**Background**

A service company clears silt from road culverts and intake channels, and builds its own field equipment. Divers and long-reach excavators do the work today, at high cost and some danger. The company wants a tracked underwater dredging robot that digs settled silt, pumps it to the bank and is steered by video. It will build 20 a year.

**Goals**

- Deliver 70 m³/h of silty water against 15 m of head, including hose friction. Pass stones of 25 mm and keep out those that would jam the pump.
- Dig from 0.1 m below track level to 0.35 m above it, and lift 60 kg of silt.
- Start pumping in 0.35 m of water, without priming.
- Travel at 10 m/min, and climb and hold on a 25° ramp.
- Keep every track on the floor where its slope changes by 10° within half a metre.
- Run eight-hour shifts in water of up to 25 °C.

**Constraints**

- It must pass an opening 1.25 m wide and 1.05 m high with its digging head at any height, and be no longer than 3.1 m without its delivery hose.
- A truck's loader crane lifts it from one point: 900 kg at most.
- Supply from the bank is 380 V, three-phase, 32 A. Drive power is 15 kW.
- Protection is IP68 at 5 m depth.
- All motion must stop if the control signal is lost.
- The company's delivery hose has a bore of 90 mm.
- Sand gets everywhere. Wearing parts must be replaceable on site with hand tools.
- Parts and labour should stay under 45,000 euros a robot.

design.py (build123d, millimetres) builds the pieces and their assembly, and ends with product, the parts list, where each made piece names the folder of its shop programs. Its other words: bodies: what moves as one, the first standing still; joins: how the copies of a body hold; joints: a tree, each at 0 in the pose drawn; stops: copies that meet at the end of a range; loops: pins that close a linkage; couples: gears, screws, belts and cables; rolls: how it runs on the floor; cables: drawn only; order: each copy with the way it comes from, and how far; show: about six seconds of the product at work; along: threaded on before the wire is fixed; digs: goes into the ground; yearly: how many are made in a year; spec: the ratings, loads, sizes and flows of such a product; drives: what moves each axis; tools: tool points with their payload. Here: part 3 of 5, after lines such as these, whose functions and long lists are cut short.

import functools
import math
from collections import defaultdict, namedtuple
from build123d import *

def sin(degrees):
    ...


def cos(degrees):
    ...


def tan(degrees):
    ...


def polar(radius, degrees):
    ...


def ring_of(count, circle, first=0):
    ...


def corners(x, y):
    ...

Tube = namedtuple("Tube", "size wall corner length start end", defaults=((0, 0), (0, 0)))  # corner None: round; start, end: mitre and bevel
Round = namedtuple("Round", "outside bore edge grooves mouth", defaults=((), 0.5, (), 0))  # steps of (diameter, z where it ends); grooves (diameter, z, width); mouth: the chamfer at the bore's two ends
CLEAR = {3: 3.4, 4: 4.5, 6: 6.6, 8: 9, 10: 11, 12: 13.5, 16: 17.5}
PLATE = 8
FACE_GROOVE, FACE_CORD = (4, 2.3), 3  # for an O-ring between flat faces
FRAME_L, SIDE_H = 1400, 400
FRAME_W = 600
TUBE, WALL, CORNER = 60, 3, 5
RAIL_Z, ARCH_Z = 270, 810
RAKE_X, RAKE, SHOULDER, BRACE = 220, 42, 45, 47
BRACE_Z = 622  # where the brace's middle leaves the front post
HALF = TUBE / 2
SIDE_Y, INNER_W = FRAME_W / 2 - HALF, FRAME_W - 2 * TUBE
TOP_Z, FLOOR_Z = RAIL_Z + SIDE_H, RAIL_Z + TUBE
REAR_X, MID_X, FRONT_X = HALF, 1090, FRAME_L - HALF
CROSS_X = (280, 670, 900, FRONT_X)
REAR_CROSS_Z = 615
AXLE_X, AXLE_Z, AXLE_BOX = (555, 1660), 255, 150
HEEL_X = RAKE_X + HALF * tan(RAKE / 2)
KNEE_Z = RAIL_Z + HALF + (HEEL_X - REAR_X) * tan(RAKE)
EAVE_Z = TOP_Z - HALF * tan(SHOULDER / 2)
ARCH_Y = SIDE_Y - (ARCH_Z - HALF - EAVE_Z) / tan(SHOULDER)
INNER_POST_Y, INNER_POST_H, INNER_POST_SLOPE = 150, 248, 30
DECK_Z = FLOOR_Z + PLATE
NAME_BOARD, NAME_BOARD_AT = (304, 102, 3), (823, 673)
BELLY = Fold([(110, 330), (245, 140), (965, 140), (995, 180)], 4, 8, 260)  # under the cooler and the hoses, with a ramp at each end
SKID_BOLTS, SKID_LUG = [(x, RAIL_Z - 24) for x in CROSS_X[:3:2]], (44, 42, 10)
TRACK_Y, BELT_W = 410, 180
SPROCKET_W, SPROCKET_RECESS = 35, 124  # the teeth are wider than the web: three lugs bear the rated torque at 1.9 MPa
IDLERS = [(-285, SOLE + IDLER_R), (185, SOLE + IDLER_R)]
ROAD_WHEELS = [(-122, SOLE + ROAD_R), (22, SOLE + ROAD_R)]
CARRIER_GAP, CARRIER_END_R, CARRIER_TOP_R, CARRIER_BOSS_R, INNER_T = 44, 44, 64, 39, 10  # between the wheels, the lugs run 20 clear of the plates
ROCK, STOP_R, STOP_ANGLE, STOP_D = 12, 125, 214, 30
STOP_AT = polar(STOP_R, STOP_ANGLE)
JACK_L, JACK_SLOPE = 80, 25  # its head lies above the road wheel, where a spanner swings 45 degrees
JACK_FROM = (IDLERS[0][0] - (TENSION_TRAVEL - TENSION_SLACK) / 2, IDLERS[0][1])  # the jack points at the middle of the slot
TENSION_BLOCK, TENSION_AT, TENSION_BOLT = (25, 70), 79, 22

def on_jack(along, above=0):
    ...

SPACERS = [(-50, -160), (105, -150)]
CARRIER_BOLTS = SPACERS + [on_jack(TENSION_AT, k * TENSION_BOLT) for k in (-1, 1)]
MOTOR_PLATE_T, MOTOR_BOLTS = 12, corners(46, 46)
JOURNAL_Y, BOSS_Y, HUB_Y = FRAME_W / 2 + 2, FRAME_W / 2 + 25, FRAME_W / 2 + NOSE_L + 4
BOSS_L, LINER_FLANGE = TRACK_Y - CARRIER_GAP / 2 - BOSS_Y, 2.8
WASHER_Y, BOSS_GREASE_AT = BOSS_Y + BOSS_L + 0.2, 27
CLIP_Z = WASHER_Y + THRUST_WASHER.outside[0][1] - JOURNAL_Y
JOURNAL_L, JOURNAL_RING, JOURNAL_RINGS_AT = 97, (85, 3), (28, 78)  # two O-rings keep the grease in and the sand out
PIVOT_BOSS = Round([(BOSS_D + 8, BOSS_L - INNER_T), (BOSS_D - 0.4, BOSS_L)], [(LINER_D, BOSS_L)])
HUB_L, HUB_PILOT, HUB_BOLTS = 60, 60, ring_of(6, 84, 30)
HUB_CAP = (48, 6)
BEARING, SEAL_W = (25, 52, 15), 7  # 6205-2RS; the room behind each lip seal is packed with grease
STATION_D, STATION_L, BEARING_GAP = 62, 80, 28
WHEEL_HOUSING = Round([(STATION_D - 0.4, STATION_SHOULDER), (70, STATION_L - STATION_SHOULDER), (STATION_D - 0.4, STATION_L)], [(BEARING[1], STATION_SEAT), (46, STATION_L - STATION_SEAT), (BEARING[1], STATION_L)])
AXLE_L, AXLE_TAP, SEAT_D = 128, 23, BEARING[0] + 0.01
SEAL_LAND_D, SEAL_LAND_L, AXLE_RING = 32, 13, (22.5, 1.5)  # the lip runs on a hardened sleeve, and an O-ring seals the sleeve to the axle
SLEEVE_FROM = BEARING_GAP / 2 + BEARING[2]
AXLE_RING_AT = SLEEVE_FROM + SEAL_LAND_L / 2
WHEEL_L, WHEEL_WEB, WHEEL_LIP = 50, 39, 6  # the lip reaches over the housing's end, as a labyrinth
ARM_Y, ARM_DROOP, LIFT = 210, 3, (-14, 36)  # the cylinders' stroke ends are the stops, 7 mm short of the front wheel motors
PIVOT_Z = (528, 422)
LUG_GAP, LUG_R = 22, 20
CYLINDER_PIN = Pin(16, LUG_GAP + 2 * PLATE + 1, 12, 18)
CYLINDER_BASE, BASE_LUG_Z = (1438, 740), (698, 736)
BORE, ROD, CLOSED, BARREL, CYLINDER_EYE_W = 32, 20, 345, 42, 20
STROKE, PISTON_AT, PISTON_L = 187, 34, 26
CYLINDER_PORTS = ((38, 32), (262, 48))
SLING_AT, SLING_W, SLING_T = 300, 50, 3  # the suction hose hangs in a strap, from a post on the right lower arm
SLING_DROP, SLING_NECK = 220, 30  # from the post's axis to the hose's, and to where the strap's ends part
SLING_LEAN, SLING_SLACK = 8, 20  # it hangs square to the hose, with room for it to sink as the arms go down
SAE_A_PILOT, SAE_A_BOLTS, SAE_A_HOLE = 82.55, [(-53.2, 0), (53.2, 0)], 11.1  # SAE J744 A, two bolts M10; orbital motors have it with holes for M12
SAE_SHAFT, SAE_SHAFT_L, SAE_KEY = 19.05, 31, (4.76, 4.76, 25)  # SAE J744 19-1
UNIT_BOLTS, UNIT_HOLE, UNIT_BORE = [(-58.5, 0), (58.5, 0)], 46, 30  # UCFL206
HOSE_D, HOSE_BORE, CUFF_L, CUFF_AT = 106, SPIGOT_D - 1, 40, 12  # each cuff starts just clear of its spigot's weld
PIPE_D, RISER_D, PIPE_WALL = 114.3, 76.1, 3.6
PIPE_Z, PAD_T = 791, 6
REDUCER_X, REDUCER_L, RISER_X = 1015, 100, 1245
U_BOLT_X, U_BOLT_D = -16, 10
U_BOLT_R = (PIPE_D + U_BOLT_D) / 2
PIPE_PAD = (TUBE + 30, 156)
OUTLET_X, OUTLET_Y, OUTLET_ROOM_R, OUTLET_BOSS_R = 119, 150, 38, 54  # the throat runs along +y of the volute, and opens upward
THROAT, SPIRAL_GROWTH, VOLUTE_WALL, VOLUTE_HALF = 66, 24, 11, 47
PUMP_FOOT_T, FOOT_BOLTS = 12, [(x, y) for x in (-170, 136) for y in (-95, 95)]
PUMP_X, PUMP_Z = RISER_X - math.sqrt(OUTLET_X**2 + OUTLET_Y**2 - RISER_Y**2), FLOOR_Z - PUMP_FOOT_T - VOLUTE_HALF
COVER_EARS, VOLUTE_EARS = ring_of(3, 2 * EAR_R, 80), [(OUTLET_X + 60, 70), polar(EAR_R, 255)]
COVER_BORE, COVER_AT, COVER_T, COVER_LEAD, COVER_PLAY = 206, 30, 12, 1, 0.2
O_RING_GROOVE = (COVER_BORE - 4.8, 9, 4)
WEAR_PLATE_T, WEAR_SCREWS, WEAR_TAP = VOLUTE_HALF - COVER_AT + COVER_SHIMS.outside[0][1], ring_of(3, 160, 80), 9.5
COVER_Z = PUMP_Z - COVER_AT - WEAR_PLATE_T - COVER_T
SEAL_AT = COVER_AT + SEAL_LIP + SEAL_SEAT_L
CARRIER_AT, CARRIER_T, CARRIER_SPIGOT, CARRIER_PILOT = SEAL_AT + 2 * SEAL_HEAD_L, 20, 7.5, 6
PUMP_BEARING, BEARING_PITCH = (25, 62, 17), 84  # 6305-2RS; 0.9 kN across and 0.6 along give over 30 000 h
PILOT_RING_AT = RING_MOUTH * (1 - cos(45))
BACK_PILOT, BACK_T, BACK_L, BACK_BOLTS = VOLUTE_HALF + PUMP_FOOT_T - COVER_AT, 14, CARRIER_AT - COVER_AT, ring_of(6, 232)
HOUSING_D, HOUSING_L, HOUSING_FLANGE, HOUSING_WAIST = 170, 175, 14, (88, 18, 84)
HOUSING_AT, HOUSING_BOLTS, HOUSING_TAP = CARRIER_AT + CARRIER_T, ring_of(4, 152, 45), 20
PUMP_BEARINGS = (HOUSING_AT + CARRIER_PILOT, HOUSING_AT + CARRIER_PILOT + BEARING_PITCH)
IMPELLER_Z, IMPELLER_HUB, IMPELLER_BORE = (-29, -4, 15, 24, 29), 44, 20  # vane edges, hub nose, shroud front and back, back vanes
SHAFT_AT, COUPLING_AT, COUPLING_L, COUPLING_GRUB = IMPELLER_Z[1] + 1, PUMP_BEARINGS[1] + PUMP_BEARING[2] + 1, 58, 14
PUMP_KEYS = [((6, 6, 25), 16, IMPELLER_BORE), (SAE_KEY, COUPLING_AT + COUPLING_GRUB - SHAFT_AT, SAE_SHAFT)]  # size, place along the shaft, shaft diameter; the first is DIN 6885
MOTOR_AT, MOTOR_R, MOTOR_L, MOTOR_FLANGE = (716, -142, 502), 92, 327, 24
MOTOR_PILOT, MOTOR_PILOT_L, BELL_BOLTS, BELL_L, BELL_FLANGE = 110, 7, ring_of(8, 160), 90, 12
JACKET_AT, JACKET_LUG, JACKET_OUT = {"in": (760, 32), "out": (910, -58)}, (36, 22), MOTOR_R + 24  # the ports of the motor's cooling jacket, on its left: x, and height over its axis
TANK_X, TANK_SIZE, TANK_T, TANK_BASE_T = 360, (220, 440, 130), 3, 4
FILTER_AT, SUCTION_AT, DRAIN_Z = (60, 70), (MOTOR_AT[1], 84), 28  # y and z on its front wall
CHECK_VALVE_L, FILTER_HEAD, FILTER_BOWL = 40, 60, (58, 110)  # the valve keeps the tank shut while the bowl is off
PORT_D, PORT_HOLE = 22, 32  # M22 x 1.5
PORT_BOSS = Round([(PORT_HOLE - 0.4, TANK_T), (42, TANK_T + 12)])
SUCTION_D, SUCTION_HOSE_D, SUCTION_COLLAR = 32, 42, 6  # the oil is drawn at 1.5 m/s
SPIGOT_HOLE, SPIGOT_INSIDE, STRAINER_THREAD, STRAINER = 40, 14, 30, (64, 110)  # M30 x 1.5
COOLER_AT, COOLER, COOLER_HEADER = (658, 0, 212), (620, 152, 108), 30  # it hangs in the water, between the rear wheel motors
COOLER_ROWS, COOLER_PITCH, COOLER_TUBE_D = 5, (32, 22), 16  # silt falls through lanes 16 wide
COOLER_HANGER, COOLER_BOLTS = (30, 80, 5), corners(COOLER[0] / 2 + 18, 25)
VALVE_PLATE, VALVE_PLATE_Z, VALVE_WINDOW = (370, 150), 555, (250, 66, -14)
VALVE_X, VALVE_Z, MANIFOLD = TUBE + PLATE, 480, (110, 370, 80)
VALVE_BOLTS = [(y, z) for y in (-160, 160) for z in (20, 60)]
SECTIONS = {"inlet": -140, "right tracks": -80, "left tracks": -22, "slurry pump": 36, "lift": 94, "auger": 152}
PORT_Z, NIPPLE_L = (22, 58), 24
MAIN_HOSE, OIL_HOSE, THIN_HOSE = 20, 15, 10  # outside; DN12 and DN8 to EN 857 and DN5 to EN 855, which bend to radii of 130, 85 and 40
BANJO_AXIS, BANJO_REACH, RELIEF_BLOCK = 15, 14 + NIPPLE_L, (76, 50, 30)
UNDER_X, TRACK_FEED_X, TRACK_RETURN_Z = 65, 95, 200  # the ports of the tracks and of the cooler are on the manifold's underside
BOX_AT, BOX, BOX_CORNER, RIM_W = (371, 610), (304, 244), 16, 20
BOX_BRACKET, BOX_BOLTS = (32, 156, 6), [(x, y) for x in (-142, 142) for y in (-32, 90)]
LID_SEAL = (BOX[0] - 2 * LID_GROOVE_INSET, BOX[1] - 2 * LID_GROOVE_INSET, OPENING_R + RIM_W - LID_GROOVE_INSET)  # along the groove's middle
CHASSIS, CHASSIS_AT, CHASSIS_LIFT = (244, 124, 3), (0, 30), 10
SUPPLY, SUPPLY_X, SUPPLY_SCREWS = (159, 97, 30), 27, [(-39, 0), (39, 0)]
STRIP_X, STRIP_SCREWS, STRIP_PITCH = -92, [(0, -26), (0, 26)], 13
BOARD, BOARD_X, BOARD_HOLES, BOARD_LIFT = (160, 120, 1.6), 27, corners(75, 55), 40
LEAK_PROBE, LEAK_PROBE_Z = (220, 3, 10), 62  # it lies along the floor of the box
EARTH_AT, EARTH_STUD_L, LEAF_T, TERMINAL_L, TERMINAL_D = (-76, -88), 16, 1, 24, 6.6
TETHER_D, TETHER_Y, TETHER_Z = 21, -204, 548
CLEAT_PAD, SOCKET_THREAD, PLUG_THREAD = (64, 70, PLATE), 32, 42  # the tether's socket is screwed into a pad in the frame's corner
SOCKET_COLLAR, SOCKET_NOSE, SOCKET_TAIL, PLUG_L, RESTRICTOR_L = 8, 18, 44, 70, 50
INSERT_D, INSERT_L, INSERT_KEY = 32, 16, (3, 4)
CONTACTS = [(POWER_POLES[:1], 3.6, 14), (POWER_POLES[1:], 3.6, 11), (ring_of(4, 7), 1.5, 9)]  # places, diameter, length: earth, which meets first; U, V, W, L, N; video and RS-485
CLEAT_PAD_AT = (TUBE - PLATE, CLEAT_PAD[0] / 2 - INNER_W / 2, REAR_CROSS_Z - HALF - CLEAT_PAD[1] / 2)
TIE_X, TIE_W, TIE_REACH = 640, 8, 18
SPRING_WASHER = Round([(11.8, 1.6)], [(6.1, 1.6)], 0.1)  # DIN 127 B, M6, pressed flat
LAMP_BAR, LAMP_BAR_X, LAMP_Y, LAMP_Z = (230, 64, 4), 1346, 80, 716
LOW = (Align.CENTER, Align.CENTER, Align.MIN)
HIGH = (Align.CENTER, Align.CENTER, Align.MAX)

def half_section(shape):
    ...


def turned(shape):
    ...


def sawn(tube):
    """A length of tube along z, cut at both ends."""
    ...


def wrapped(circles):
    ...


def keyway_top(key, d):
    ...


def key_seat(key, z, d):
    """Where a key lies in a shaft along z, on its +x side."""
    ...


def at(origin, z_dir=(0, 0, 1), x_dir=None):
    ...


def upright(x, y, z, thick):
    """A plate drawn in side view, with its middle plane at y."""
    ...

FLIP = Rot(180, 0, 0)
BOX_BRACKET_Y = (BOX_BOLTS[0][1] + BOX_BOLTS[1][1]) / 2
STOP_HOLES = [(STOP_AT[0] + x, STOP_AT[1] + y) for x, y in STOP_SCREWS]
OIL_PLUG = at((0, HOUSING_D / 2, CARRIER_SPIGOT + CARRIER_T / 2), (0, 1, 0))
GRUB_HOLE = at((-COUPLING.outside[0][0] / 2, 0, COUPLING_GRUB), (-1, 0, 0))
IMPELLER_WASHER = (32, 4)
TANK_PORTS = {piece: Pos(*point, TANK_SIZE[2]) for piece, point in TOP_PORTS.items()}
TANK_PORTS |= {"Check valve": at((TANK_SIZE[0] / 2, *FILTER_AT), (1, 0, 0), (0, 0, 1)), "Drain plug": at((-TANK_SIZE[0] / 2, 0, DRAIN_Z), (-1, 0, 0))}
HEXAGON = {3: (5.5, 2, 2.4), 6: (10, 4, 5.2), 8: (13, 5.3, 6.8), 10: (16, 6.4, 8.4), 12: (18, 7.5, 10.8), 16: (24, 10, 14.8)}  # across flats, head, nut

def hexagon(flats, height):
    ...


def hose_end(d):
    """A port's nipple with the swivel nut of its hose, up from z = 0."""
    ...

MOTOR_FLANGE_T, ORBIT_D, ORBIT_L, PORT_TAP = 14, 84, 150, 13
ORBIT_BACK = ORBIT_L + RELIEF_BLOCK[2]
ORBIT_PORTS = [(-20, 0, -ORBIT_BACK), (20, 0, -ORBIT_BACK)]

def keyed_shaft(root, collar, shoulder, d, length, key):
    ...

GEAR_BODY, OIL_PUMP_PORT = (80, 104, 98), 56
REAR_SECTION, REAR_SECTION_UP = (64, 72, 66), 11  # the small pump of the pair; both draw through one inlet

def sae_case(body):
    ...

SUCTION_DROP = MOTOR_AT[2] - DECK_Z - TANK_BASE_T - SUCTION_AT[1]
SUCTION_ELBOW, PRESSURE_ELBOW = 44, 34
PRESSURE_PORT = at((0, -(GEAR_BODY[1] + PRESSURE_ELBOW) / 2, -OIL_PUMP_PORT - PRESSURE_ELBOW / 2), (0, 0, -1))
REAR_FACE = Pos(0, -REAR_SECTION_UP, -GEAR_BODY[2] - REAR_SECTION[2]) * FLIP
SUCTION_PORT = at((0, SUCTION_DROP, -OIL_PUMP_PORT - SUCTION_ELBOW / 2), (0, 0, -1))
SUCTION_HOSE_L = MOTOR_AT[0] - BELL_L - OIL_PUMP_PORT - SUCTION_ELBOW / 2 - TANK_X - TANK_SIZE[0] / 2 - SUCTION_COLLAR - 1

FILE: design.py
def make_oil_pump():
    with BuildPart() as body:
        with BuildSketch():
            RectangleRounded(*GEAR_BODY[:2], 18)
        extrude(amount=-GEAR_BODY[2])
        with BuildSketch(Plane.XY.offset(-28), Plane.XY.offset(-84)):  # seams of its two covers
            Rectangle(200, 200)
            RectangleRounded(GEAR_BODY[0] - 2, GEAR_BODY[1] - 2, 17, mode=Mode.SUBTRACT)
        extrude(amount=1.5, mode=Mode.SUBTRACT)
        with Locations(*[Pos(x, y, -GEAR_BODY[2]) * FLIP for x, y in corners(24, 37)[2:]]):
            add(hexagon(*HEXAGON[10][:2]))
        with BuildSketch(Plane(REAR_FACE)):
            RectangleRounded(*REAR_SECTION[:2], 12)
        extrude(amount=-REAR_SECTION[2])
        with Locations(*[REAR_FACE * Pos(x, y) for x, y in corners(20, 25)]):
            add(hexagon(*HEXAGON[8][:2]))
        with Locations(REAR_FACE):
            add(hose_end(OIL_HOSE))
        with Locations(at((0, -GEAR_BODY[1] / 2, -OIL_PUMP_PORT), (0, -1, 0))):
            Box(PRESSURE_ELBOW, PRESSURE_ELBOW, PRESSURE_ELBOW, align=LOW)
        with Locations(PRESSURE_PORT):
            add(hose_end(MAIN_HOSE))
        with Locations(at((0, GEAR_BODY[1] / 2, -OIL_PUMP_PORT), (0, 1, 0))):
            Box(SUCTION_ELBOW, SUCTION_ELBOW, SUCTION_DROP + (SUCTION_ELBOW - GEAR_BODY[1]) / 2, align=LOW)
        with Locations(SUCTION_PORT):
            Cylinder(SUCTION_D / 2, NIPPLE_L, align=LOW)
    return sae_case(body.part)


MOTOR_SHAFT, MOTOR_KEY = 28, (8, 7, 32)


def make_jaw_coupling():
    with BuildPart() as coupling:
        revolve(half_section(Round([(55, 78)], [(MOTOR_SHAFT, 39), (SAE_SHAFT, 78)], 1, [(51, 30, 18)])), Axis.Z)
        for key, d, align in ((MOTOR_KEY, MOTOR_SHAFT, Align.MAX), (SAE_KEY, SAE_SHAFT, Align.MIN)):
            with Locations((0, 0, 39)):
                Box(keyway_top(key, d), key[0], 50, align=(Align.MIN, Align.CENTER, align), mode=Mode.SUBTRACT)
    return coupling.part


MOTOR_ENTRY = (70, MOTOR_R + 16)  # its cable entry: along, and above the axis
MOTOR_RODS = ring_of(6, 2 * MOTOR_R - 8)
MOTOR_SHIELD, FLANGE_SEAM = (280, 8), (14, 2)  # place along the motor, and width
JACKET_PORTS = {name: at((-JACKET_OUT, up, MOTOR_AT[0] - x), (0, 1, 0)) for name, (x, up) in JACKET_AT.items()}


def make_blue_motor():
    """The case, from its drive flange at z = 0 back to -z; +y is up."""
    with BuildPart() as case:
        with Locations((0, 0, -MOTOR_FLANGE)):
            Cylinder(MOTOR_R, MOTOR_L - MOTOR_FLANGE, align=HIGH)
        fillet(case.edges().sort_by(Axis.Z)[0], 8)
        with BuildSketch(*[Plane.XY.offset(-z) for z in (42, 108, 116, 310)]):
            Circle(2 * MOTOR_R)
            Circle(MOTOR_R - 2.5, mode=Mode.SUBTRACT)
        extrude(amount=3, mode=Mode.SUBTRACT)
        with Locations(*[Rot(0, 0, a) * Pos(MOTOR_R, 0, -258) for a in range(30, 360, 60)]):  # slots of the end guard
            Box(28, 22, 82, mode=Mode.SUBTRACT)
        with Locations((0, 0, -MOTOR_SHIELD[0])):  # the rim of the end shield shows in them
            Cylinder(MOTOR_R - 4, MOTOR_SHIELD[1])
        with BuildSketch(*[Plane(port) for port in JACKET_PORTS.values()]):
            with Locations((JACKET_LUG[0], 0)):
                SlotCenterToCenter(2 * JACKET_LUG[0], JACKET_LUG[0])
        extrude(amount=-JACKET_LUG[1])
        with Locations(*MOTOR_RODS):
            Cylinder(4.6, MOTOR_L, align=HIGH, mode=Mode.SUBTRACT)
        with Locations((0, 0, -MOTOR_L)):  # the boss of its front bearing
            Cone(44, 48, 15, align=HIGH)
        with Locations((0, MOTOR_R + 12, -MOTOR_ENTRY[0] - 10)):
            Box(50, 40, 44)
        with Locations((0, MOTOR_ENTRY[1], 12 - MOTOR_ENTRY[0])):
            Cylinder(14, 28, align=LOW)
        with Locations(*JACKET_PORTS.values()):
            Cylinder(PORT_D / 2, PORT_TAP, align=HIGH, mode=Mode.SUBTRACT)
        Cylinder(45.5, MOTOR_L - 30, align=HIGH, mode=Mode.SUBTRACT)
    return case.part


def make_motor_flange():
    with BuildPart() as flange:
        Cylinder(MOTOR_R + 3, MOTOR_FLANGE, align=HIGH)
        chamfer(flange.edges().filter_by(GeomType.CIRCLE), 2)
        with BuildSketch(Plane.XY.offset(-FLANGE_SEAM[0])):
            Circle(2 * MOTOR_R)
            Circle(MOTOR_R + 1, mode=Mode.SUBTRACT)
        extrude(amount=FLANGE_SEAM[1], mode=Mode.SUBTRACT)
        Cylinder(MOTOR_PILOT / 2, MOTOR_PILOT_L, align=LOW)
        Cylinder(35, MOTOR_PILOT_L, align=LOW, mode=Mode.SUBTRACT)
        with Locations(*[(x, y, -MOTOR_FLANGE) for x, y in MOTOR_RODS]):  # tie rods
            Cylinder(3.8, MOTOR_L - MOTOR_FLANGE - 8, align=HIGH)
        with Locations(*BELL_BOLTS):
            Hole(10 / 2, 21)
        Hole(17.55)
    return flange.part


def make_motor_rotor():
    with BuildPart() as rotor:
        add(keyed_shaft(-MOTOR_FLANGE - 0.1, 35, 5, MOTOR_SHAFT, 36, MOTOR_KEY))
        with Locations((0, 0, -MOTOR_FLANGE - 0.1)):
            Cylinder(45, MOTOR_L - MOTOR_FLANGE - 30.2, align=HIGH)
    return rotor.part


TRACK_FEED_Y = FRAME_W / 2 - ORBIT_BACK - BANJO_AXIS
COOLER_PORTS = {"in": at((-COOLER[0] / 2, 0, 20), (-1, 0, 0)), "out": Pos((COOLER[0] - COOLER_HEADER) / 2, FILTER_AT[0], COOLER[2] / 2)}
FRONT_PORTS = [(d, SECTIONS["inlet"], z) for d, z in zip((OIL_HOSE, MAIN_HOSE), PORT_Z)] + [(d, SECTIONS[name] + shift, z) for name, d, shifts in (("slurry pump", MAIN_HOSE, (0,)), ("lift", THIN_HOSE, (-13, 13)), ("auger", OIL_HOSE, (0,))) for shift in shifts for z in PORT_Z]
UNDER_PORTS = [(MAIN_HOSE, UNDER_X, 0)] + [(OIL_HOSE, x, s * TRACK_FEED_Y) for s in (-1, 1) for x in (UNDER_X, TRACK_FEED_X)]


def make_valve_bank():
    """From the middle of its back's lower edge: a manifold, five solenoid valves, the relief and unloading valves, and the coils' junction box."""
    deep, wide, high = MANIFOLD
    with BuildPart() as bank:
        Box(deep, wide, high, align=(Align.MIN, Align.CENTER, Align.MIN))
        for name, y in SECTIONS.items():
            with Locations((30 if name == "inlet" else deep / 2 + 25, y, high)):
                Box(46 if name == "inlet" else 66, 46, 50, align=LOW)
            if name != "inlet":
                with Locations(at((deep / 2 + 25, y, high + 27), (1, 0, 0))):
                    Cylinder(21, 140)
                    Cylinder(12, 154)
        for d, port in [(d, at((deep, y, z), (1, 0, 0))) for d, y, z in FRONT_PORTS] + [(d, Pos(x, y) * FLIP) for d, x, y in UNDER_PORTS]:
            with Locations(port):
                add(hose_end(d))
        with Locations(at((30, SECTIONS["inlet"], high + 27), (0, -1, 0))):
            Cylinder(14, 95, align=LOW)
            add(hexagon(32, 55))
        with Locations((85, SECTIONS["inlet"], high)):
            add(hexagon(32, 22))
        with Locations((deep / 2 + 25, SECTIONS["slurry pump"], high + 50)):
            Box(50, 270, 28, align=LOW)
        with Locations(*[at((0, y, z), (1, 0, 0)) for y, z in VALVE_BOLTS]):
            Hole(10 / 2, 22)
    return bank.part


def port_stud():
    with BuildPart() as stud:
        Cylinder(PORT_D / 2, 12, align=HIGH)
        add(hexagon(27, 8))
    return stud.part


def make_banjo(hose=OIL_HOSE):
    """It swivels about its hollow bolt; the hose leaves along +x."""
    with BuildPart() as banjo:
        Cylinder(PORT_D / 2, 12, align=HIGH)
        Cylinder(16, 26, align=LOW)
        with Locations((0, 0, 26)):
            add(hexagon(27, 8))
        with Locations(at((BANJO_REACH - NIPPLE_L, 0, BANJO_AXIS), (1, 0, 0))):
            Cylinder(8, 6, align=HIGH)
            add(hose_end(hose))
    return banjo.part


FILTER_PORT, THERMOSTAT_L = Pos(0, 0, 8 + FILTER_HEAD), 48


def make_return_filter():
    """The oil passes straight through its head; the bowl unscrews toward -y."""
    with BuildPart() as unit:
        with Locations(at((0, -FILTER_HEAD / 2, 8 + FILTER_HEAD / 2), (0, -1, 0))):
            Cylinder(FILTER_BOWL[0] / 2, FILTER_BOWL[1], align=LOW)
        fillet(unit.edges().sort_by(Axis.Y)[0], 8)
        with Locations(FILTER_PORT):
            Box(FILTER_HEAD, FILTER_HEAD, FILTER_HEAD, align=HIGH)
            add(hose_end(MAIN_HOSE))
        add(port_stud())
    return unit.part


def make_check_valve():
    with BuildPart() as valve:
        add(port_stud())
        add(hexagon(32, CHECK_VALVE_L))
        with Locations((0, 0, CHECK_VALVE_L)):
            Hole(PORT_D / 2, PORT_TAP)
    return valve.part


def make_fill_coupling():
    """A self-sealing nipple under its dust cap."""
    with BuildPart() as coupling:
        revolve(half_section(Round([(23, 24), (32, 56)], (), 2, [(29, 32, 4)])), Axis.Z)
        add(port_stud())
    return coupling.part


def make_compensator():
    with BuildPart() as can:
        with Locations((0, 0, 8)):
            Cylinder(70, 190, align=LOW)
        fillet(can.edges().filter_by(GeomType.CIRCLE), 18)
        add(port_stud())
        with Locations((0, 0, 198)):  # its level rod, and beside it the relief and bleed valve
            Cylinder(5, 25, align=LOW)
            with Locations((0, 32)):
                add(hexagon(19, 14))
    return can.part


def make_oil_thermostat():
    with BuildPart() as switch:
        add(port_stud())
        Cylinder(10, THERMOSTAT_L, align=LOW)
        Cylinder(5, 45, align=HIGH)
    return switch.part


def make_strainer():
    with BuildPart() as strainer:
        with Locations((0, 0, 8)):
            Cylinder(STRAINER[0] / 2, STRAINER[1] - 8, align=LOW)
        add(hexagon(36, 8))
        Cylinder(STRAINER_THREAD / 2, 11, align=HIGH)
        with Locations((0, 0, -11)):
            Cylinder(12, 20, align=LOW, mode=Mode.SUBTRACT)
    return strainer.part


def make_oil_cooler():
    (length, width, height), (toe, strip, thick) = COOLER, COOLER_HANGER
    top = FLOOR_Z - COOLER_AT[2]
    with BuildPart() as cooler:
        with BuildSketch(Plane.YZ):
            with GridLocations(*COOLER_PITCH, COOLER_ROWS, COOLER_ROWS):
                Circle(COOLER_TUBE_D / 2)
        extrude(amount=length / 2 - COOLER_HEADER, both=True)
        for turn in (0, 180):
            with Locations(Rot(0, 0, turn) * Pos(length / 2, 0)):
                Box(COOLER_HEADER, width, height, align=(Align.MAX, Align.CENTER, Align.CENTER))
                Box(thick, strip, top, align=(Align.MAX, Align.CENTER, Align.MIN))
                with Locations((0, 0, top)):
                    Box(toe, strip, thick, align=(Align.MIN, Align.CENTER, Align.MAX))
        with Locations(*COOLER_BOLTS):
            Hole(CLEAR[8] / 2)
        with Locations(*COOLER_PORTS.values()):
            add(hose_end(MAIN_HOSE))
    return cooler.part


def make_oil_hose():
    return sawn(Tube(SUCTION_HOSE_D, (SUCTION_HOSE_D - SUCTION_D + 0.5) / 2, None, SUCTION_HOSE_L))


def make_worm_clamp():
    with BuildPart() as clamp:
        Cylinder(SUCTION_HOSE_D / 2 + 0.3, 12)
        with Locations(at((SUCTION_HOSE_D / 2 + 4, 0, 0), (0, 1, 0))):
            Box(9, 14, 16)
            Cylinder(3.5, 15, align=LOW)
        Hole(SUCTION_HOSE_D / 2 - 0.5)  # drawn up into the hose
    return clamp.part


def cylinder_eye(x, way):
    with BuildPart() as eye:
        with BuildSketch(Plane.XZ):
            with Locations((x, 0)):
                Circle(16)
                with Locations((way * 11, 0)):
                    Rectangle(22, 20)
                Circle(CYLINDER_PIN.d / 2 + 0.1, mode=Mode.SUBTRACT)
        extrude(amount=CYLINDER_EYE_W / 2, both=True)
    return eye.part


def make_cylinder_barrel():
    front = CLOSED - 32
    with BuildPart() as barrel:
        with Locations(at((20, 0, 0), (1, 0, 0))):
            Cylinder(BARREL / 2, front - 20, align=LOW)
        chamfer(barrel.edges().filter_by(GeomType.CIRCLE), 2)
        for x, z in CYLINDER_PORTS:  # G1/4 ports with banjo elbows
            with Locations((x, 0, 0)):
                Cylinder(9, z + 9, align=LOW)
        with Locations(at((CYLINDER_PORTS[1][0], 0, CYLINDER_PORTS[1][1]), (-1, 0, 0))):
            Cylinder(6.5, NIPPLE_L, align=LOW)
        with Locations(at((PISTON_AT, 0, 0), (1, 0, 0))):
            Cylinder(BORE / 2, PISTON_L + STROKE, align=LOW, mode=Mode.SUBTRACT)
            Cylinder(ROD / 2 + 0.05, CLOSED, align=LOW, mode=Mode.SUBTRACT)
        add(cylinder_eye(0, 1))
    return barrel.part


def make_cylinder_rod():
    with BuildPart() as rod:
        with Locations(at((PISTON_AT, 0, 0), (1, 0, 0))):
            Cylinder(BORE / 2 - 0.05, PISTON_L, align=LOW)
            Cylinder(ROD / 2, CLOSED - PISTON_AT - 18, align=LOW)
        add(cylinder_eye(CLOSED, -1))
    return rod.part


def make_bearing_unit():
    with BuildPart() as housing:
        with BuildSketch():
            add(wrapped([(*UNIT_BOLTS[1], 15.5), (0, 0.5, 39.5), (*UNIT_BOLTS[0], 15.5), (0, -0.5, 39.5)]))
            with Locations(*UNIT_BOLTS):
                Circle(7, mode=Mode.SUBTRACT)
        extrude(amount=MOTOR_FLANGE_T)
        with Locations((0, 0, MOTOR_FLANGE_T)):
            Cone(38, 36, 17, align=LOW)
        with Locations(at((0, 0, 23), (0, 1, 0))):  # grease nipple
            Cylinder(3, 47, align=LOW)
        Hole(19.9)
        Cylinder(34, 8.5, align=LOW, mode=Mode.SUBTRACT)
    return housing.part


UNIT_GRUBS = [at((*polar(UNIT_BORE / 2 - 0.01, a), 33), (*polar(1, a), 0), (0, 0, 1)) for a in (30, 150)]


def make_bearing_unit_ring():
    with BuildPart() as ring:
        revolve(half_section(Round([(39.7, 38)], [(UNIT_BORE, 38)])), Axis.Z)
        with Locations(*UNIT_GRUBS):
            Hole(6 / 2, 6)
    return ring.part


def make_reducer():
    with BuildPart() as reducer:
        with BuildSketch(Plane.XZ):
            with BuildLine():
                for less in (0, PIPE_WALL):
                    FilletPolyline((PIPE_D / 2 - less, 0), (PIPE_D / 2 - less, 22), (RISER_D / 2 - less, REDUCER_L - 18), (RISER_D / 2 - less, REDUCER_L), radius=60)
                for d, z in ((PIPE_D, 0), (RISER_D, REDUCER_L)):
                    Line((d / 2, z), (d / 2 - PIPE_WALL, z))
            make_face()
        revolve(axis=Axis.Z)
    return reducer.part


def make_elbow(d, wall, radius, angle=90):
    """It starts along z, and turns toward x."""
    with BuildPart() as elbow:
        with BuildSketch():
            Circle(d / 2)
            Circle(d / 2 - wall, mode=Mode.SUBTRACT)
        revolve(axis=Axis((radius, 0, 0), (0, 1, 0)), revolution_arc=angle)
    return elbow.part


U_BOLT_LEG = PIPE_D / 2 + PAD_T + 16


def make_u_bolt():
    with BuildPart() as bolt:
        with BuildSketch():
            with Locations((0, U_BOLT_R)):
                Circle(U_BOLT_D / 2)
        revolve(axis=Axis.X, revolution_arc=180)
        with Locations((0, -U_BOLT_R), (0, U_BOLT_R)):
            Cylinder(U_BOLT_D / 2, U_BOLT_LEG, align=HIGH)
    return bolt.part


def make_hose(length):
    return sawn(Tube(HOSE_D, (HOSE_D - HOSE_BORE) / 2, None, length))


def make_hose_clamp():
    with BuildPart() as clamp:
        Cylinder(HOSE_D / 2 + 1.5, 20)
        with Locations(at((HOSE_D / 2 + 7, 0, 0), (0, 1, 0))):
            Cylinder(4, 56)
            with Locations((0, 0, -14), (0, 0, 14)):
                Box(16, 20, 10)
        Hole(HOSE_D / 2 - 1)  # drawn up into the hose
    return clamp.part


def make_hose_sling():
    """A strap round the hose; its two ends lie together, with their eyelets at the origin."""
    with BuildPart() as sling:
        with BuildSketch():
            Rectangle(2 * SLING_T, 2 * SLING_NECK)
            for more, mode in ((SLING_T, Mode.ADD), (0, Mode.SUBTRACT)):
                bight = (0, -SLING_DROP, HOSE_D / 2 + more)
                add(wrapped([(0, -SLING_NECK, 1 + more), bight]), mode=mode)
                add(wrapped([bight, (0, -SLING_DROP - SLING_SLACK, HOSE_D / 2 + more)]), mode=mode)
        extrude(amount=SLING_W / 2, both=True)
        Cylinder(CLEAR[10] / 2, 2 * SLING_T, rotation=(0, 90, 0), mode=Mode.SUBTRACT)
    return sling.part


STRAP_Z, STRAP_W = 522, 48
STRAP_PATH = ((-HALF - 2, 0), (-220, -50), (-490, -235))


def make_recovery_strap():
    with BuildPart() as strap:
        with BuildSketch():
            RectangleRounded(TUBE + 8, TUBE + 8, CORNER + 4)
        extrude(amount=STRAP_W / 2, both=True)
        with BuildSketch(Plane.XZ):
            with BuildLine():
                upper, lower = ([(x - k * lean, z + k * (STRAP_W / 2 - 4)) for (x, z), lean in zip(STRAP_PATH, (0, 8, 16))] for k in (1, -1))
                ThreePointArc(*upper)
                ThreePointArc(*lower)
                Line(upper[0], lower[0])
                Line(upper[2], lower[2])
            make_face()
        extrude(amount=4, both=True)
        with BuildSketch():
            RectangleRounded(TUBE, TUBE, CORNER)
        extrude(amount=STRAP_W, both=True, mode=Mode.SUBTRACT)
    return strap.part


GLAND = {32: (36, 31, 21), 20: (24, 24, 10)}  # spanner, height, cable


def make_gland(d):
    flats, height, cable = GLAND[d]
    with BuildPart() as gland:
        Cylinder(0.47 * flats, height, align=LOW)
        fillet(gland.edges().sort_by(Axis.Z)[-1], 4)
        with Locations((0, 0, 0), (0, 0, 0.3 * height)):
            add(hexagon(flats, 0.25 * height))
        Cylinder(d / 2, PLATE, align=HIGH)
        Hole(cable / 2)
    return gland.part


def make_lid_seal():
    with BuildPart() as seal:
        with BuildSketch(mode=Mode.PRIVATE) as groove:
            RectangleRounded(*LID_SEAL)
        path = groove.face().outer_wire()
        with BuildSketch(Plane(path @ 0, z_dir=path % 0)):
            Circle(FACE_CORD / 2)
        sweep(path=path)
    return seal.part


def contact_insert(play=0):
    """The plug's keyed insulator, down from z = 0, with a hole for each of the socket's pins."""
    with BuildPart() as insert:
        with BuildSketch():
            Circle(INSERT_D / 2 - play)
            with Locations((0, INSERT_D / 2)):
                Rectangle(*(size + 2 * play for size in INSERT_KEY), mode=Mode.SUBTRACT)
        extrude(amount=-INSERT_L)
        for points, d, length in CONTACTS:
            with Locations(*[(x, y, -INSERT_L) for x, y in points]):
                Cylinder(d / 2, length + 5 * play, align=LOW, mode=Mode.SUBTRACT)
    return insert.part


def make_tether_socket():
    with BuildPart() as socket:
        Cylinder(SOCKET_THREAD / 2 - 1.5, PLATE + SOCKET_TAIL, align=HIGH)  # its lead is moulded on
        Cylinder(SOCKET_THREAD / 2, PLATE, align=HIGH)
        add(hexagon(46, SOCKET_COLLAR))
        Cylinder(PLUG_THREAD / 2, SOCKET_COLLAR + SOCKET_NOSE, align=LOW)
        with Locations((0, 0, SOCKET_COLLAR + SOCKET_NOSE)):
            add(contact_insert(), mode=Mode.SUBTRACT)
    return socket.part


def make_tether_plug():
    """From the socket's nose: coupling ring, body with the strength member's cone, and bend restrictor."""
    with BuildPart() as plug:
        with BuildSketch(Plane.XZ):
            Polygon((0, 0), (PLUG_THREAD / 2, 0), (PLUG_THREAD / 2, 2 - SOCKET_NOSE), (26, 2 - SOCKET_NOSE), (26, 14), (21, 14), (21, PLUG_L - 20), (16, PLUG_L), (TETHER_D / 2 + 1.5, PLUG_L + RESTRICTOR_L), (0, PLUG_L + RESTRICTOR_L), align=None)
        revolve(axis=Axis.Z)
        add(contact_insert(0.1))
    return plug.part


def make_leak_probe():
    with BuildPart() as probe:
        Box(*LEAK_PROBE, align=(Align.CENTER, Align.MIN, Align.CENTER))
    return probe.part


def make_cable_tie():
    with BuildPart() as tie:
        with BuildSketch():
            with Locations((TIE_REACH / 2, 0)):
                RectangleRounded(TUBE + TIE_REACH + 2, TUBE + 2, CORNER + 1)
                RectangleRounded(TUBE + TIE_REACH, TUBE, CORNER, mode=Mode.SUBTRACT)
            with Locations((0, HALF + 3)):
                Rectangle(10, 5)
        extrude(amount=TIE_W / 2, both=True)
    return tie.part


def make_weld_bush():
    with BuildPart() as bush:
        Cylinder(4, CHASSIS_LIFT, align=LOW)
        with Locations((0, 0, CHASSIS_LIFT)):
            Hole(4 / 2, 8)
    return bush.part


def make_weld_stud():
    with BuildPart() as stud:
        Cylinder(7.5 / 2, LEAF_T, align=LOW)
        Cylinder(6 / 2, EARTH_STUD_L, align=LOW)
        chamfer(stud.edges().sort_by(Axis.Z)[-1], 0.6)
    return stud.part


def make_earth_lug():
    with BuildPart() as lug:
        with BuildSketch():
            Circle(6)
            Rectangle(TERMINAL_L / 2, 5, align=(Align.MIN, Align.CENTER))
            Circle(6.4 / 2, mode=Mode.SUBTRACT)
        extrude(amount=LEAF_T)
        with BuildSketch(Plane.YZ.offset(TERMINAL_L)):  # crimp barrel
            with Locations((0, TERMINAL_D / 2 - 0.2)):
                Circle(TERMINAL_D / 2)
        extrude(amount=-14)
    return lug.part


def make_spring_washer():
    return turned(SPRING_WASHER)


def make_standoff():
    with BuildPart() as standoff:
        with BuildSketch():
            RegularPolygon(HEXAGON[3][0] / 2, 6, major_radius=False)
        extrude(amount=BOARD_LIFT)
        Cylinder(3 / 2, 6, align=HIGH)
        with Locations((0, 0, BOARD_LIFT)):
            Hole(3 / 2, 7)
    return standoff.part


def make_power_supply():
    with BuildPart() as supply:
        Box(*SUPPLY, align=LOW)
        with Locations((-SUPPLY[0] / 2, 0, 16)):  # the step of its terminals
            Box(34, SUPPLY[1], 20, align=LOW, mode=Mode.SUBTRACT)
        with Locations(*[(10 * k - 40, 0, SUPPLY[2]) for k in range(11)]):
            Box(4, 76, 3, mode=Mode.SUBTRACT)
        with Locations(*SUPPLY_SCREWS):
            Hole(3 / 2, 4)
    return supply.part


def make_terminal_strip():
    with BuildPart() as strip:
        Box(23, 77, 5, align=LOW)
        with Locations(*[(0, (k - 2.5) * STRIP_PITCH) for k in range(6)]):
            Box(23, 7, 20, align=LOW)
        with Locations(*STRIP_SCREWS):
            Hole(CLEAR[3] / 2)
        with Locations(*[(x, (k - 2.5) * STRIP_PITCH, 20) for k in range(6) for x in (-6, 6)]):  # clamping screws
            Hole(2.6, 4)
    return strip.part


POD_L, POD_STUD, LAMP_D, CAMERA_D = 48, 26, 56, 46
LEAD_PLUG, LEAD_PIN = (15, 30), (10, 12)


def make_pod(d):
    """The housing of a lamp or camera, with a round socket in its M16 stud."""
    with BuildPart() as pod:
        Cylinder(d / 2, POD_L, align=LOW)
        chamfer(pod.edges().filter_by(GeomType.CIRCLE), 2)
        Cylinder(16 / 2, POD_STUD, align=HIGH)
        with Locations((0, 0, -POD_STUD)):
            Cylinder(LEAD_PIN[0] / 2, LEAD_PIN[1], align=LOW, mode=Mode.SUBTRACT)
        with Locations((0, 0, POD_L)):
            Hole(d / 2 - 6, 7)
    return pod.part


def make_pod_glass(d):
    with BuildPart() as glass:
        with Locations((0, 0, POD_L - 7)):
            Cylinder(d / 2 - 6, 5, align=LOW)
    return glass.part


def make_lead_plug():
    with BuildPart() as plug:
        Cylinder(LEAD_PLUG[0] / 2, LEAD_PLUG[1], align=LOW)
        chamfer(plug.edges().sort_by(Axis.Z)[-1], 2)
        Cylinder(LEAD_PIN[0] / 2 + 0.04, LEAD_PIN[1] - 1, align=HIGH)
    return plug.part


# ================================================================ where each copy goes, what holds it, and in which order
places, bodies, joins = defaultdict(list), defaultdict(list, frame=[]), []
joints, stops, loops, couples, drives, track_drives, hose_ends = [], [], [], [], [], [], {}
UP, DOWN, AHEAD, BACK = (0, 0, 1), (0, 0, -1), (1, 0, 0), (-1, 0, 0)
ACROSS = (0, 1, 0)
SIDES = {"right": -1, "left": 1}
SCREWS = {"ISO4017": "Hex bolt", "ISO4762": "Socket screw", "ISO10642": "Countersunk screw", "ISO4026": "Set screw"}
NUTS = {"ISO4032": "Nut", "ISO7040": "Lock nut"}
fasteners = {}  # screws in tapped holes go in with locking compound


def put(piece, place, body="frame"):
    places[piece].append(place)
    bodies[body].append(f"{piece}-{len(places[piece])}")
    return bodies[body][-1]


def z_of(place, way=1):
    return tuple(round(way * v, 6) for v in place.z_axis.direction)


def spot_on(place, *point):
    return tuple((place * Pos(*point)).position)


def join(kind, copy, *others):
    joins.extend([copy, other, kind] for other in others)


class Bench:
    """The steps that build one group; a piece comes down its own z unless a way or a path is given."""

    def __init__(self, name, body="frame"):
        self.name, self.body, self.steps = name, body, []

    def step(self, copies, way, travel, **how):
        if self.steps and not how:
            how = {"from": way, "travel": travel}
        self.steps.append({"put": copies, **how})

    def fit(self, piece, where, way=1, travel=80, body=None, weld=(), **how):
        several = isinstance(where, list)
        spots = where if several else [where]
        copies = [put(piece, spot, body or self.body) for spot in spots]
        self.step(copies, z_of(spots[0], way) if way in (1, -1) else way, travel, **how)
        for copy in copies:
            join("weld", copy, *weld)
        return copies if several else copies[0]

    def unit(self, parts, place, way=1, travel=80, turn=0, **how):
        """The parts of one bought unit; the first, its case, may be turned about z."""
        copies = [put(piece, place * Rot(0, 0, turn * (k == 0)), body or self.body) for k, (piece, body) in enumerate(parts)]
        self.step(copies, z_of(place, way) if way in (1, -1) else way, travel, **how)
        return copies

    def fasten(self, name, size, where, travel, body, then):
        fasteners[name] = size
        first = where[0] if isinstance(where, list) else where
        return self.fit(name, where, 1, travel, body, **({"path": [z_of(first, travel), *then]} if then else {}))

    def screws(self, standard, d, length, where, body=None, then=()):
        return self.fasten(f"{SCREWS[standard]} M{d}x{length}", f"{standard} M{d}x{length}", where, length + 0.5, body, then)

    def nuts(self, standard, d, where, body=None, travel=None, then=()):
        return self.fasten(f"{NUTS[standard]} M{d}", f"{standard} M{d}", where, travel or 1.6 * d, body, then)

    def take(self, group, way=None, travel=80, **how):
        self.steps.append({"group": group.name, "steps": group.steps})
        self.steps.append({"put": ["@" + group.name], **(how or {"from": way, "travel": travel})})


def pattern(place, points):
    return [place * Pos(x, y) for x, y in points]


def hinge(name, on, moves, point, axis=ACROSS, **more):
    joints.append({"name": name, "type": "hinge", "on": on, "moves": moves, "at": tuple(point), "axis": axis, **more})

def build_frame(line):
    """MIG welded in a jig, and painted afterwards."""
    found, crosses = {}, None
    for side, s in SIDES.items():
        y, out, inward = s * SIDE_Y, (0, s, 0), (0, -s, 0)
        fit = functools.partial(line.fit, way=out)
        main = fit("Main rail", at((AXLE_X[0] + AXLE_BOX / 2, y, RAIL_Z + HALF), AHEAD), weld=crosses[1:] if crosses else ())
        boxes = [fit("Axle box", at((x, y - HALF, AXLE_Z), ACROSS), weld=[main]) for x in AXLE_X]
        rear = fit("Rear rail", at((HEEL_X, y, RAIL_Z + HALF), AHEAD, UP), weld=boxes[:1] + (crosses[:1] if crosses else []))
        rake = fit("Rake", at((REAR_X, y, KNEE_Z), (cos(RAKE), 0, -sin(RAKE)), (sin(RAKE), 0, cos(RAKE))), weld=[rear])
        posts = [fit(f"{side.title()} rear post", Pos(REAR_X, y, KNEE_Z), weld=[rake] + ([found["rear cross"]] if crosses else []))]
        posts += [fit(piece, at((x, y, FLOOR_Z), UP, inward), weld=[main]) for piece, x in (("Middle post", MID_X), ("Front post", FRONT_X))]
        top = fit("Top rail", at((REAR_X + HALF, y, TOP_Z - HALF), AHEAD), weld=posts[:2])
        fit("Bay rail", at((MID_X + HALF, y, TOP_Z - HALF), AHEAD), weld=posts[1:])
        fit("Brace", at((FRAME_L, y, BRACE_Z), (cos(BRACE), 0, -sin(BRACE)), (sin(BRACE), 0, cos(BRACE))), weld=[posts[2], boxes[1]])
        for x, box in zip(AXLE_X, boxes):
            plate = fit("Motor plate", upright(x, s * (FRAME_W + MOTOR_PLATE_T) / 2, AXLE_Z, MOTOR_PLATE_T), weld=[box])
            found[x, s] = plate, fit("Journal", at((x, s * JOURNAL_Y, AXLE_Z), out), weld=[plate])
        if not crosses:
            crosses = [line.fit("Cross member", at((x, -INNER_W / 2, RAIL_Z + HALF), ACROSS), weld=[main if x > AXLE_X[0] else rear]) for x in CROSS_X]
            found["rear cross"] = line.fit("Cross member", at((REAR_X, -INNER_W / 2, REAR_CROSS_Z), ACROSS), weld=posts[:1])
        found["posts", s], found["top", s] = posts, top
    line.fit("Deck", Pos(0, 0, FLOOR_Z), UP, 400, weld=crosses)
    for (x, _), cross in zip(SKID_BOLTS, crosses[::2]):
        line.fit("Skid lug", [upright(x, s * (BELLY.width - SKID_LUG[2]) / 2, RAIL_Z - SKID_LUG[1] / 2, SKID_LUG[2]) for s in SIDES.values()], DOWN, weld=[cross])
    line.fit("Cleat pad", at(CLEAT_PAD_AT, AHEAD), weld=[found["rear cross"], found["posts", -1][0]])
    line.fit("Earth stud", FRAME_BOND, weld=[found["top", -1]])
    line.fit("Valve plate", at((TUBE, 0, VALVE_PLATE_Z), AHEAD), weld=[found["rear cross"]])
    for s in SIDES.values():
        foot = at((FRONT_X, s * INNER_POST_Y, FLOOR_Z), UP, (0, -s, 0))
        post = line.fit("Inner post", foot, weld=[crosses[3]])
        line.fit("Post cap", foot * Pos(0, 0, INNER_POST_H) * Rot(0, INNER_POST_SLOPE, 0), weld=[post])
        for k, host in ((-1, post), (1, found["posts", s][2])):
            line.fit("Post sleeve", [at((FRONT_X, s * (ARM_Y + k * HALF), z), (0, s * k, 0)) for z in PIVOT_Z], weld=[host])
    for k, x in enumerate((REAR_X, MID_X, FRONT_X)):
        shoulders = [line.fit("Shoulder", at((x, s * SIDE_Y, EAVE_Z), (0, -s * cos(SHOULDER), sin(SHOULDER)), (0, -s * sin(SHOULDER), -cos(SHOULDER))), UP, weld=[found["posts", s][k]]) for s in SIDES.values()]
        arch = line.fit("Lifting beam" if x == MID_X else "Arch top", at((x, -ARCH_Y, ARCH_Z - HALF), ACROSS, DOWN), UP, weld=shoulders)
        if x == REAR_X:
            line.fit("Pipe pad", PAD * Pos(TUBE - PIPE_PAD[0] / 2, 0), weld=shoulders[:1])
        elif x == MID_X:
            line.fit("Eye boss", Pos(x, 0, ARCH_Z - TUBE - 4), weld=[arch])
        else:
            line.fit("Lamp bar", at((LAMP_BAR_X, 0, ARCH_Z - TUBE - LAMP_BAR[1] / 2), AHEAD), DOWN, weld=[arch])
            for shoulder, s in zip(shoulders, SIDES.values()):
                doubler = line.fit("Doubler", at((FRAME_L, s * ARM_Y, EAVE_Z + (SIDE_Y - ARM_Y) * tan(SHOULDER)), AHEAD, (0, -s * cos(SHOULDER), sin(SHOULDER))), weld=[shoulder])
                for k in (-1, 1):
                    line.fit("Base lug", upright(CYLINDER_BASE[0], s * ARM_Y + k * (LUG_GAP + PLATE) / 2, CYLINDER_BASE[1], PLATE), AHEAD, weld=[doubler])
    face = at((0, -FRAME_W / 2, 0), (0, -1, 0))
    line.fit("Box bracket", pattern(face, [(BOX_AT[0] + x, BOX_AT[1] + BOX_BRACKET_Y) for x, y in BOX_BOLTS[::2]]), weld=[found["top", -1]])
    found["name board"] = line.fit("Name board", face * Pos(*NAME_BOARD_AT), weld=[found["top", -1]])
    return found


def build_track(line, name, x, s, motor_plate, journal):
    def spot(y, point=(0, 0), way=1):
        return at((x + point[0], s * y, AXLE_Z + point[1]), (0, way * s, 0))

    out, inward = (0, s, 0), (0, -s, 0)
    carrier, sprocket, axis = f"{name} carrier", f"{name} sprocket", (x, s * TRACK_Y, AXLE_Z)
    inner_face, outer_face = TRACK_Y - CARRIER_GAP / 2, TRACK_Y + CARRIER_GAP / 2 + PLATE
    motor = line.unit([("Wheel motor", None), ("Wheel motor shaft", sprocket)], spot(FRAME_W / 2), turn=90 * (x == AXLE_X[1]), path=[(0, -s * 195, 0), (0, 0, -200)])
    line.screws("ISO4762", 10, 25, [spot(FRAME_W / 2 - MOTOR_FLANGE_T, p, -1) for p in MOTOR_BOLTS], then=[(0, -s * 175, 0), (0, 0, -200)])

    stations = dict(zip(("rear idler", "front idler", "rear road wheel", "front road wheel"), IDLERS + ROAD_WHEELS))

    def fit_wheels(bench, k):
        nose, wheels = SLEEVE_FROM + SEAL_LAND_L - WHEEL_LIP, {}
        for station, point in stations.items():
            wheels[station] = bench.fit("Idler" if "idler" in station else "Road wheel", spot(TRACK_Y + k * nose, point, k), body=f"{name} {station}")
            bench.fit("Locking bolt M12x30", spot(TRACK_Y + k * (nose + WHEEL_WEB), point, k), travel=31, body=f"{name} {station}")
        return wheels

    bogie = Bench(f"{name} inner carrier", carrier)
    plate = bogie.fit("Inner carrier", upright(x, s * (inner_face - INNER_T / 2), AXLE_Z, INNER_T))
    boss = bogie.fit("Pivot boss", spot(BOSS_Y), inward, weld=[plate])
    join("press", bogie.fit("Liner", spot(BOSS_Y - LINER_FLANGE), inward), boss)
    bogie.fit("Grease nipple", spot(BOSS_Y) * at((PIVOT_BOSS.outside[0][0] / 2, 0, BOSS_GREASE_AT), AHEAD), travel=10)
    for station, point in stations.items():
        bench, axle_body = Bench(f"{name} {station} cartridge", carrier), f"{name} {station}"
        housing = bench.fit("Wheel housing", spot(TRACK_Y - STATION_L / 2, point))
        axle = bench.fit("Wheel axle", spot(TRACK_Y - AXLE_L / 2, point), travel=100, body=axle_body)
        for k in (-1, 1):
            rings = bench.unit([("Bearing inner ring", axle_body), ("Bearing outer ring", None)], spot(TRACK_Y + k * BEARING_GAP / 2, point, k), travel=45)
            join("press", rings[0], axle)
            bench.fit("Axle O ring", spot(TRACK_Y + k * AXLE_RING_AT, point, k), body=axle_body, in_place="opened")
            bench.fit("Seal sleeve", spot(TRACK_Y + k * SLEEVE_FROM, point, k), travel=40, body=axle_body)
            join("press", bench.fit("Wheel seal", spot(TRACK_Y + k * (STATION_L / 2 - 1 - SEAL_W), point, k), travel=30), housing)  # open side to the water
        bogie.take(bench, out)
        hinge(axle_body, carrier, axle_body, spot(TRACK_Y, point).position)
    fit_wheels(bogie, -1)
    for z in JOURNAL_RINGS_AT:
        line.fit("Journal O ring", spot(JOURNAL_Y + z), in_place="opened")
    line.take(bogie, out, 100)
    line.fit("Thrust washer", spot(WASHER_Y))
    join("snap", line.fit("Circlip", spot(JOURNAL_Y + CLIP_Z + 0.1), in_place="opened"), journal)

    bench = Bench(f"{name} sprocket with hub", sprocket)
    bench.fit("Sprocket hub", spot(HUB_Y))
    wheel = bench.fit("Sprocket", upright(x, s * TRACK_Y, AXLE_Z, SPROCKET_W), inward)
    bench.screws("ISO4017", 10, 30, [spot(HUB_Y + HUB_L, p) for p in HUB_BOLTS])
    line.take(bench, out)
    line.fit("Hub cap", spot(HUB_Y + HUB_L), body=sprocket)
    line.fit("Locking bolt M12x30", spot(HUB_Y + HUB_L + HUB_CAP[1]), travel=31, body=sprocket)

    line.fit("Spacer", [spot(inner_face, p) for p in SPACERS], body=carrier)
    bench = Bench(f"{name} tensioner", carrier)
    slope = (cos(JACK_SLOPE), 0, sin(JACK_SLOPE))
    bench.fit("Tension block", at(spot(inner_face, on_jack(TENSION_AT)).position, out, slope))
    jack = Bench(f"{name} jack screw", carrier)
    tip = (IDLERS[0][0] - JACK_FROM[0]) * cos(JACK_SLOPE) + WHEEL_HOUSING.outside[1][0] / 2
    jack.screws("ISO4017", 12, JACK_L, at(spot(TRACK_Y, on_jack(tip + JACK_L)).position, slope))
    jack.fit("Nut M12", at(spot(TRACK_Y, on_jack(TENSION_AT + TENSION_BLOCK[0] / 2)).position, slope), -1, 70)
    fasteners["Nut M12"] = "ISO4032 M12"
    bench.take(jack, slope, 60)
    line.take(bench, out)
    line.fit("Outer carrier", upright(x, s * (outer_face - PLATE / 2), AXLE_Z, PLATE), out, body=carrier)
    line.screws("ISO4017", 10, 65, [spot(outer_face, p) for p in CARRIER_BOLTS], carrier)
    bench = Bench(f"{name} stop", carrier)
    pin = bench.fit("Stop pin", spot(FRAME_W / 2 + 1, STOP_AT))
    bench.fit("Stop flange", spot(outer_face, STOP_AT))
    bench.fit("Locking bolt M8x20", spot(outer_face + PLATE, STOP_AT), travel=21)
    line.take(bench, out, 160)
    line.screws("ISO4762", 6, 16, [spot(outer_face + PLATE, p) for p in STOP_HOLES], carrier)
    belt = line.fit("Rubber track", upright(x, s * TRACK_Y, AXLE_Z, 0), out, 200, carrier)
    wheels = fit_wheels(line, 1)

    hinge(f"{name} drive", "frame", sprocket, axis)
    joints.insert(0, {"name": f"{name} rock", "type": "hinge", "on": "frame", "moves": carrier, "at": axis, "axis": ACROSS, "range": [-ROCK, ROCK], "holds_by": "load"})
    stops.extend({"joint": f"{name} rock", "at": k * ROCK, "between": [pin, motor_plate]} for k in (-1, 1))
    couples.extend({"follows": f"{name} {station}", "drive": f"{name} drive", "between": [copy, wheel], "belt": belt} for station, copy in wheels.items())
    drives.append({"joint": f"{name} drive", "by": motor, "rated": 380, "peak": 500, "speed": 108})  # 400 cc, 7 MPa each, two in series; the peak takes 9.2, and each one's own relief valve opens at 9.5; 12 m/min
    track_drives.append(f"{name} drive")


def fit_banjos(bench, motor, ways):
    """The fittings on an orbital motor's two ports; gives the ends from which their hoses leave."""
    banjos = [at((motor * Pos(port)).position, z_of(motor, -1), way) for port, way in zip(ORBIT_PORTS, ways)]
    bench.fit("Banjo", banjos, travel=20)
    return [spot_on(banjo, BANJO_REACH, 0, BANJO_AXIS) for banjo in banjos]


def build_pump(line):
    """It is built on the bench, and goes in and out from below; its cover drops off alone, and frees the impeller."""
    def along(z, way=1, place=PUMP):
        return place * Pos(0, 0, z) * (FLIP if way < 0 else Location())

    def fit_seal(group, holder, z, way):
        seat, bellows = group.unit([("Seal seat", None), ("Seal bellows", "impeller")], along(z, way), -1)
        join("press", seat, holder)
        join("press", bellows, shaft)

    bench, top = Bench("slurry pump"), PUMP * Rot(0, 0, -90)
    shaft = bench.fit("Pump shaft", along(SHAFT_AT), body="impeller")
    for z, way in zip(PUMP_BEARINGS, (-1, 1)):
        join("press", bench.unit([("Pump bearing inner ring", "impeller"), ("Pump bearing outer ring", None)], along(z), way, 135)[0], shaft)
        if way < 0:
            bench.fit("Bearing spacer", along(z + PUMP_BEARING[2]), travel=125)
    bench.fit("Coupling key", along(SHAFT_AT) * key_seat(*PUMP_KEYS[1]), travel=20, body="impeller")
    bench.fit("Coupling sleeve", along(COUPLING_AT), body="impeller")
    bench.screws("ISO4026", 6, 8, along(COUPLING_AT) * GRUB_HOLE * Pos(0, 0, -0.48), "impeller")
    bench.fit("Bearing housing", along(HOUSING_AT, place=top), travel=180)
    upper = Bench("seal carrier with seal")
    fit_seal(upper, upper.fit("Seal carrier", along(CARRIER_AT - CARRIER_SPIGOT)), CARRIER_AT, 1)
    upper.fit("Housing O ring", along(HOUSING_AT + PILOT_RING_AT), in_place="opened")
    upper.fit("Motor O ring", along(CARRIER_AT - PILOT_RING_AT), in_place="opened")
    upper.fit("Oil plug", along(CARRIER_AT - CARRIER_SPIGOT) * OIL_PLUG * Pos(0, 0, -1), travel=15)
    bench.take(upper, DOWN, 125)
    lower = Bench("back plate with seal")
    fit_seal(lower, lower.fit("Back plate", along(COVER_AT)), SEAL_AT, -1)
    lower.fit("O ring", along(COVER_AT + O_RING_GROOVE[1] + 2), in_place="opened")
    bench.take(lower, DOWN, 110)
    bench.screws("ISO4762", 8, 50, pattern(along(HOUSING_AT + HOUSING_FLANGE), HOUSING_BOLTS))
    bench.fit("Key 6x6x25", along(SHAFT_AT) * key_seat(*PUMP_KEYS[0]), travel=140, body="impeller")
    bench.fit("Impeller", PUMP, -1, body="impeller")
    bench.fit("Impeller washer", along(IMPELLER_Z[1], -1), body="impeller")
    bench.fit("Locking bolt M8x20", along(IMPELLER_Z[1] - IMPELLER_WASHER[1], -1), travel=21, body="impeller")
    bench.fit("Pump foot", along(VOLUTE_HALF), DOWN, 100)
    bench.screws("ISO4017", 8, 25, pattern(along(COVER_AT + BACK_PILOT + BACK_T), BACK_BOLTS))
    casing = Bench("volute with O-ring")
    casing.fit("Volute", VOLUTE)
    casing.fit("Port O ring", VOLUTE * Pos(OUTLET_X, OUTLET_Y, VOLUTE_HALF - FACE_GROOVE[1] / 2), travel=20)
    bench.take(casing, DOWN, 100)
    bench.screws("ISO4017", 12, 110, [ear * FLIP for ear in pattern(along(-VOLUTE_HALF, place=VOLUTE), VOLUTE_EARS)])
    inlet, under = Bench("suction cover with wear plate"), along(COVER_Z - PUMP_Z, place=VOLUTE)
    bend = inlet.fit("Inlet bend", at((PUMP_X, 0, COVER_Z), DOWN))
    spigot = inlet.fit("Spigot", SPIGOTS["frame"], weld=[bend])
    inlet.fit("Suction cover", under, weld=[bend])
    inlet.fit("Port O ring", under * Pos(0, 0, COVER_T - FACE_GROOVE[1] / 2), travel=20)
    inlet.fit("Wear plate", along(-COVER_AT, -1, VOLUTE), -1)
    inlet.screws("ISO4762", 6, 20, [hole * FLIP for hole in pattern(under, WEAR_SCREWS)])
    inlet.fit("O ring", along(-COVER_AT - O_RING_GROOVE[1] - 2), in_place="opened")
    inlet.fit("Cover shims", pattern(under * Pos(0, 0, COVER_T), COVER_EARS), travel=20)
    bench.fit("Motor O ring", along(HOUSING_AT + HOUSING_L - PILOT_RING_AT), travel=20)
    motor = bench.unit([("Pump motor", None), ("Pump motor shaft", "impeller")], along(HOUSING_AT + HOUSING_L, -1), -1, turn=90)
    bench.screws("ISO4762", 10, 35, pattern(along(HOUSING_AT + HOUSING_L + MOTOR_FLANGE_T, place=top), SAE_A_BOLTS))
    line.take(bench, DOWN, 420)
    line.screws("ISO4762", 10, 20, [hole * FLIP for hole in pattern(along(VOLUTE_HALF), FOOT_BOLTS)])
    line.take(inlet, DOWN, 40)
    line.screws("ISO4017", 12, 120, [ear * FLIP for ear in pattern(under, COVER_EARS)])
    hinge("impeller", "frame", "impeller", PUMP.position, UP)
    drives.append({"joint": "impeller", "by": motor, "rated": 38, "peak": 40, "speed": 11400})  # 20 cc at 12.6 MPa, and 13.4 at its peak; 80 m3/h of slurry against 17 m takes 36 N m
    return spigot


def tank_port(piece):
    return Pos(TANK_X, 0, DECK_Z + TANK_BASE_T) * TANK_PORTS[piece] * Pos(0, 0, PORT_BOSS.outside[-1][1] - TANK_T)
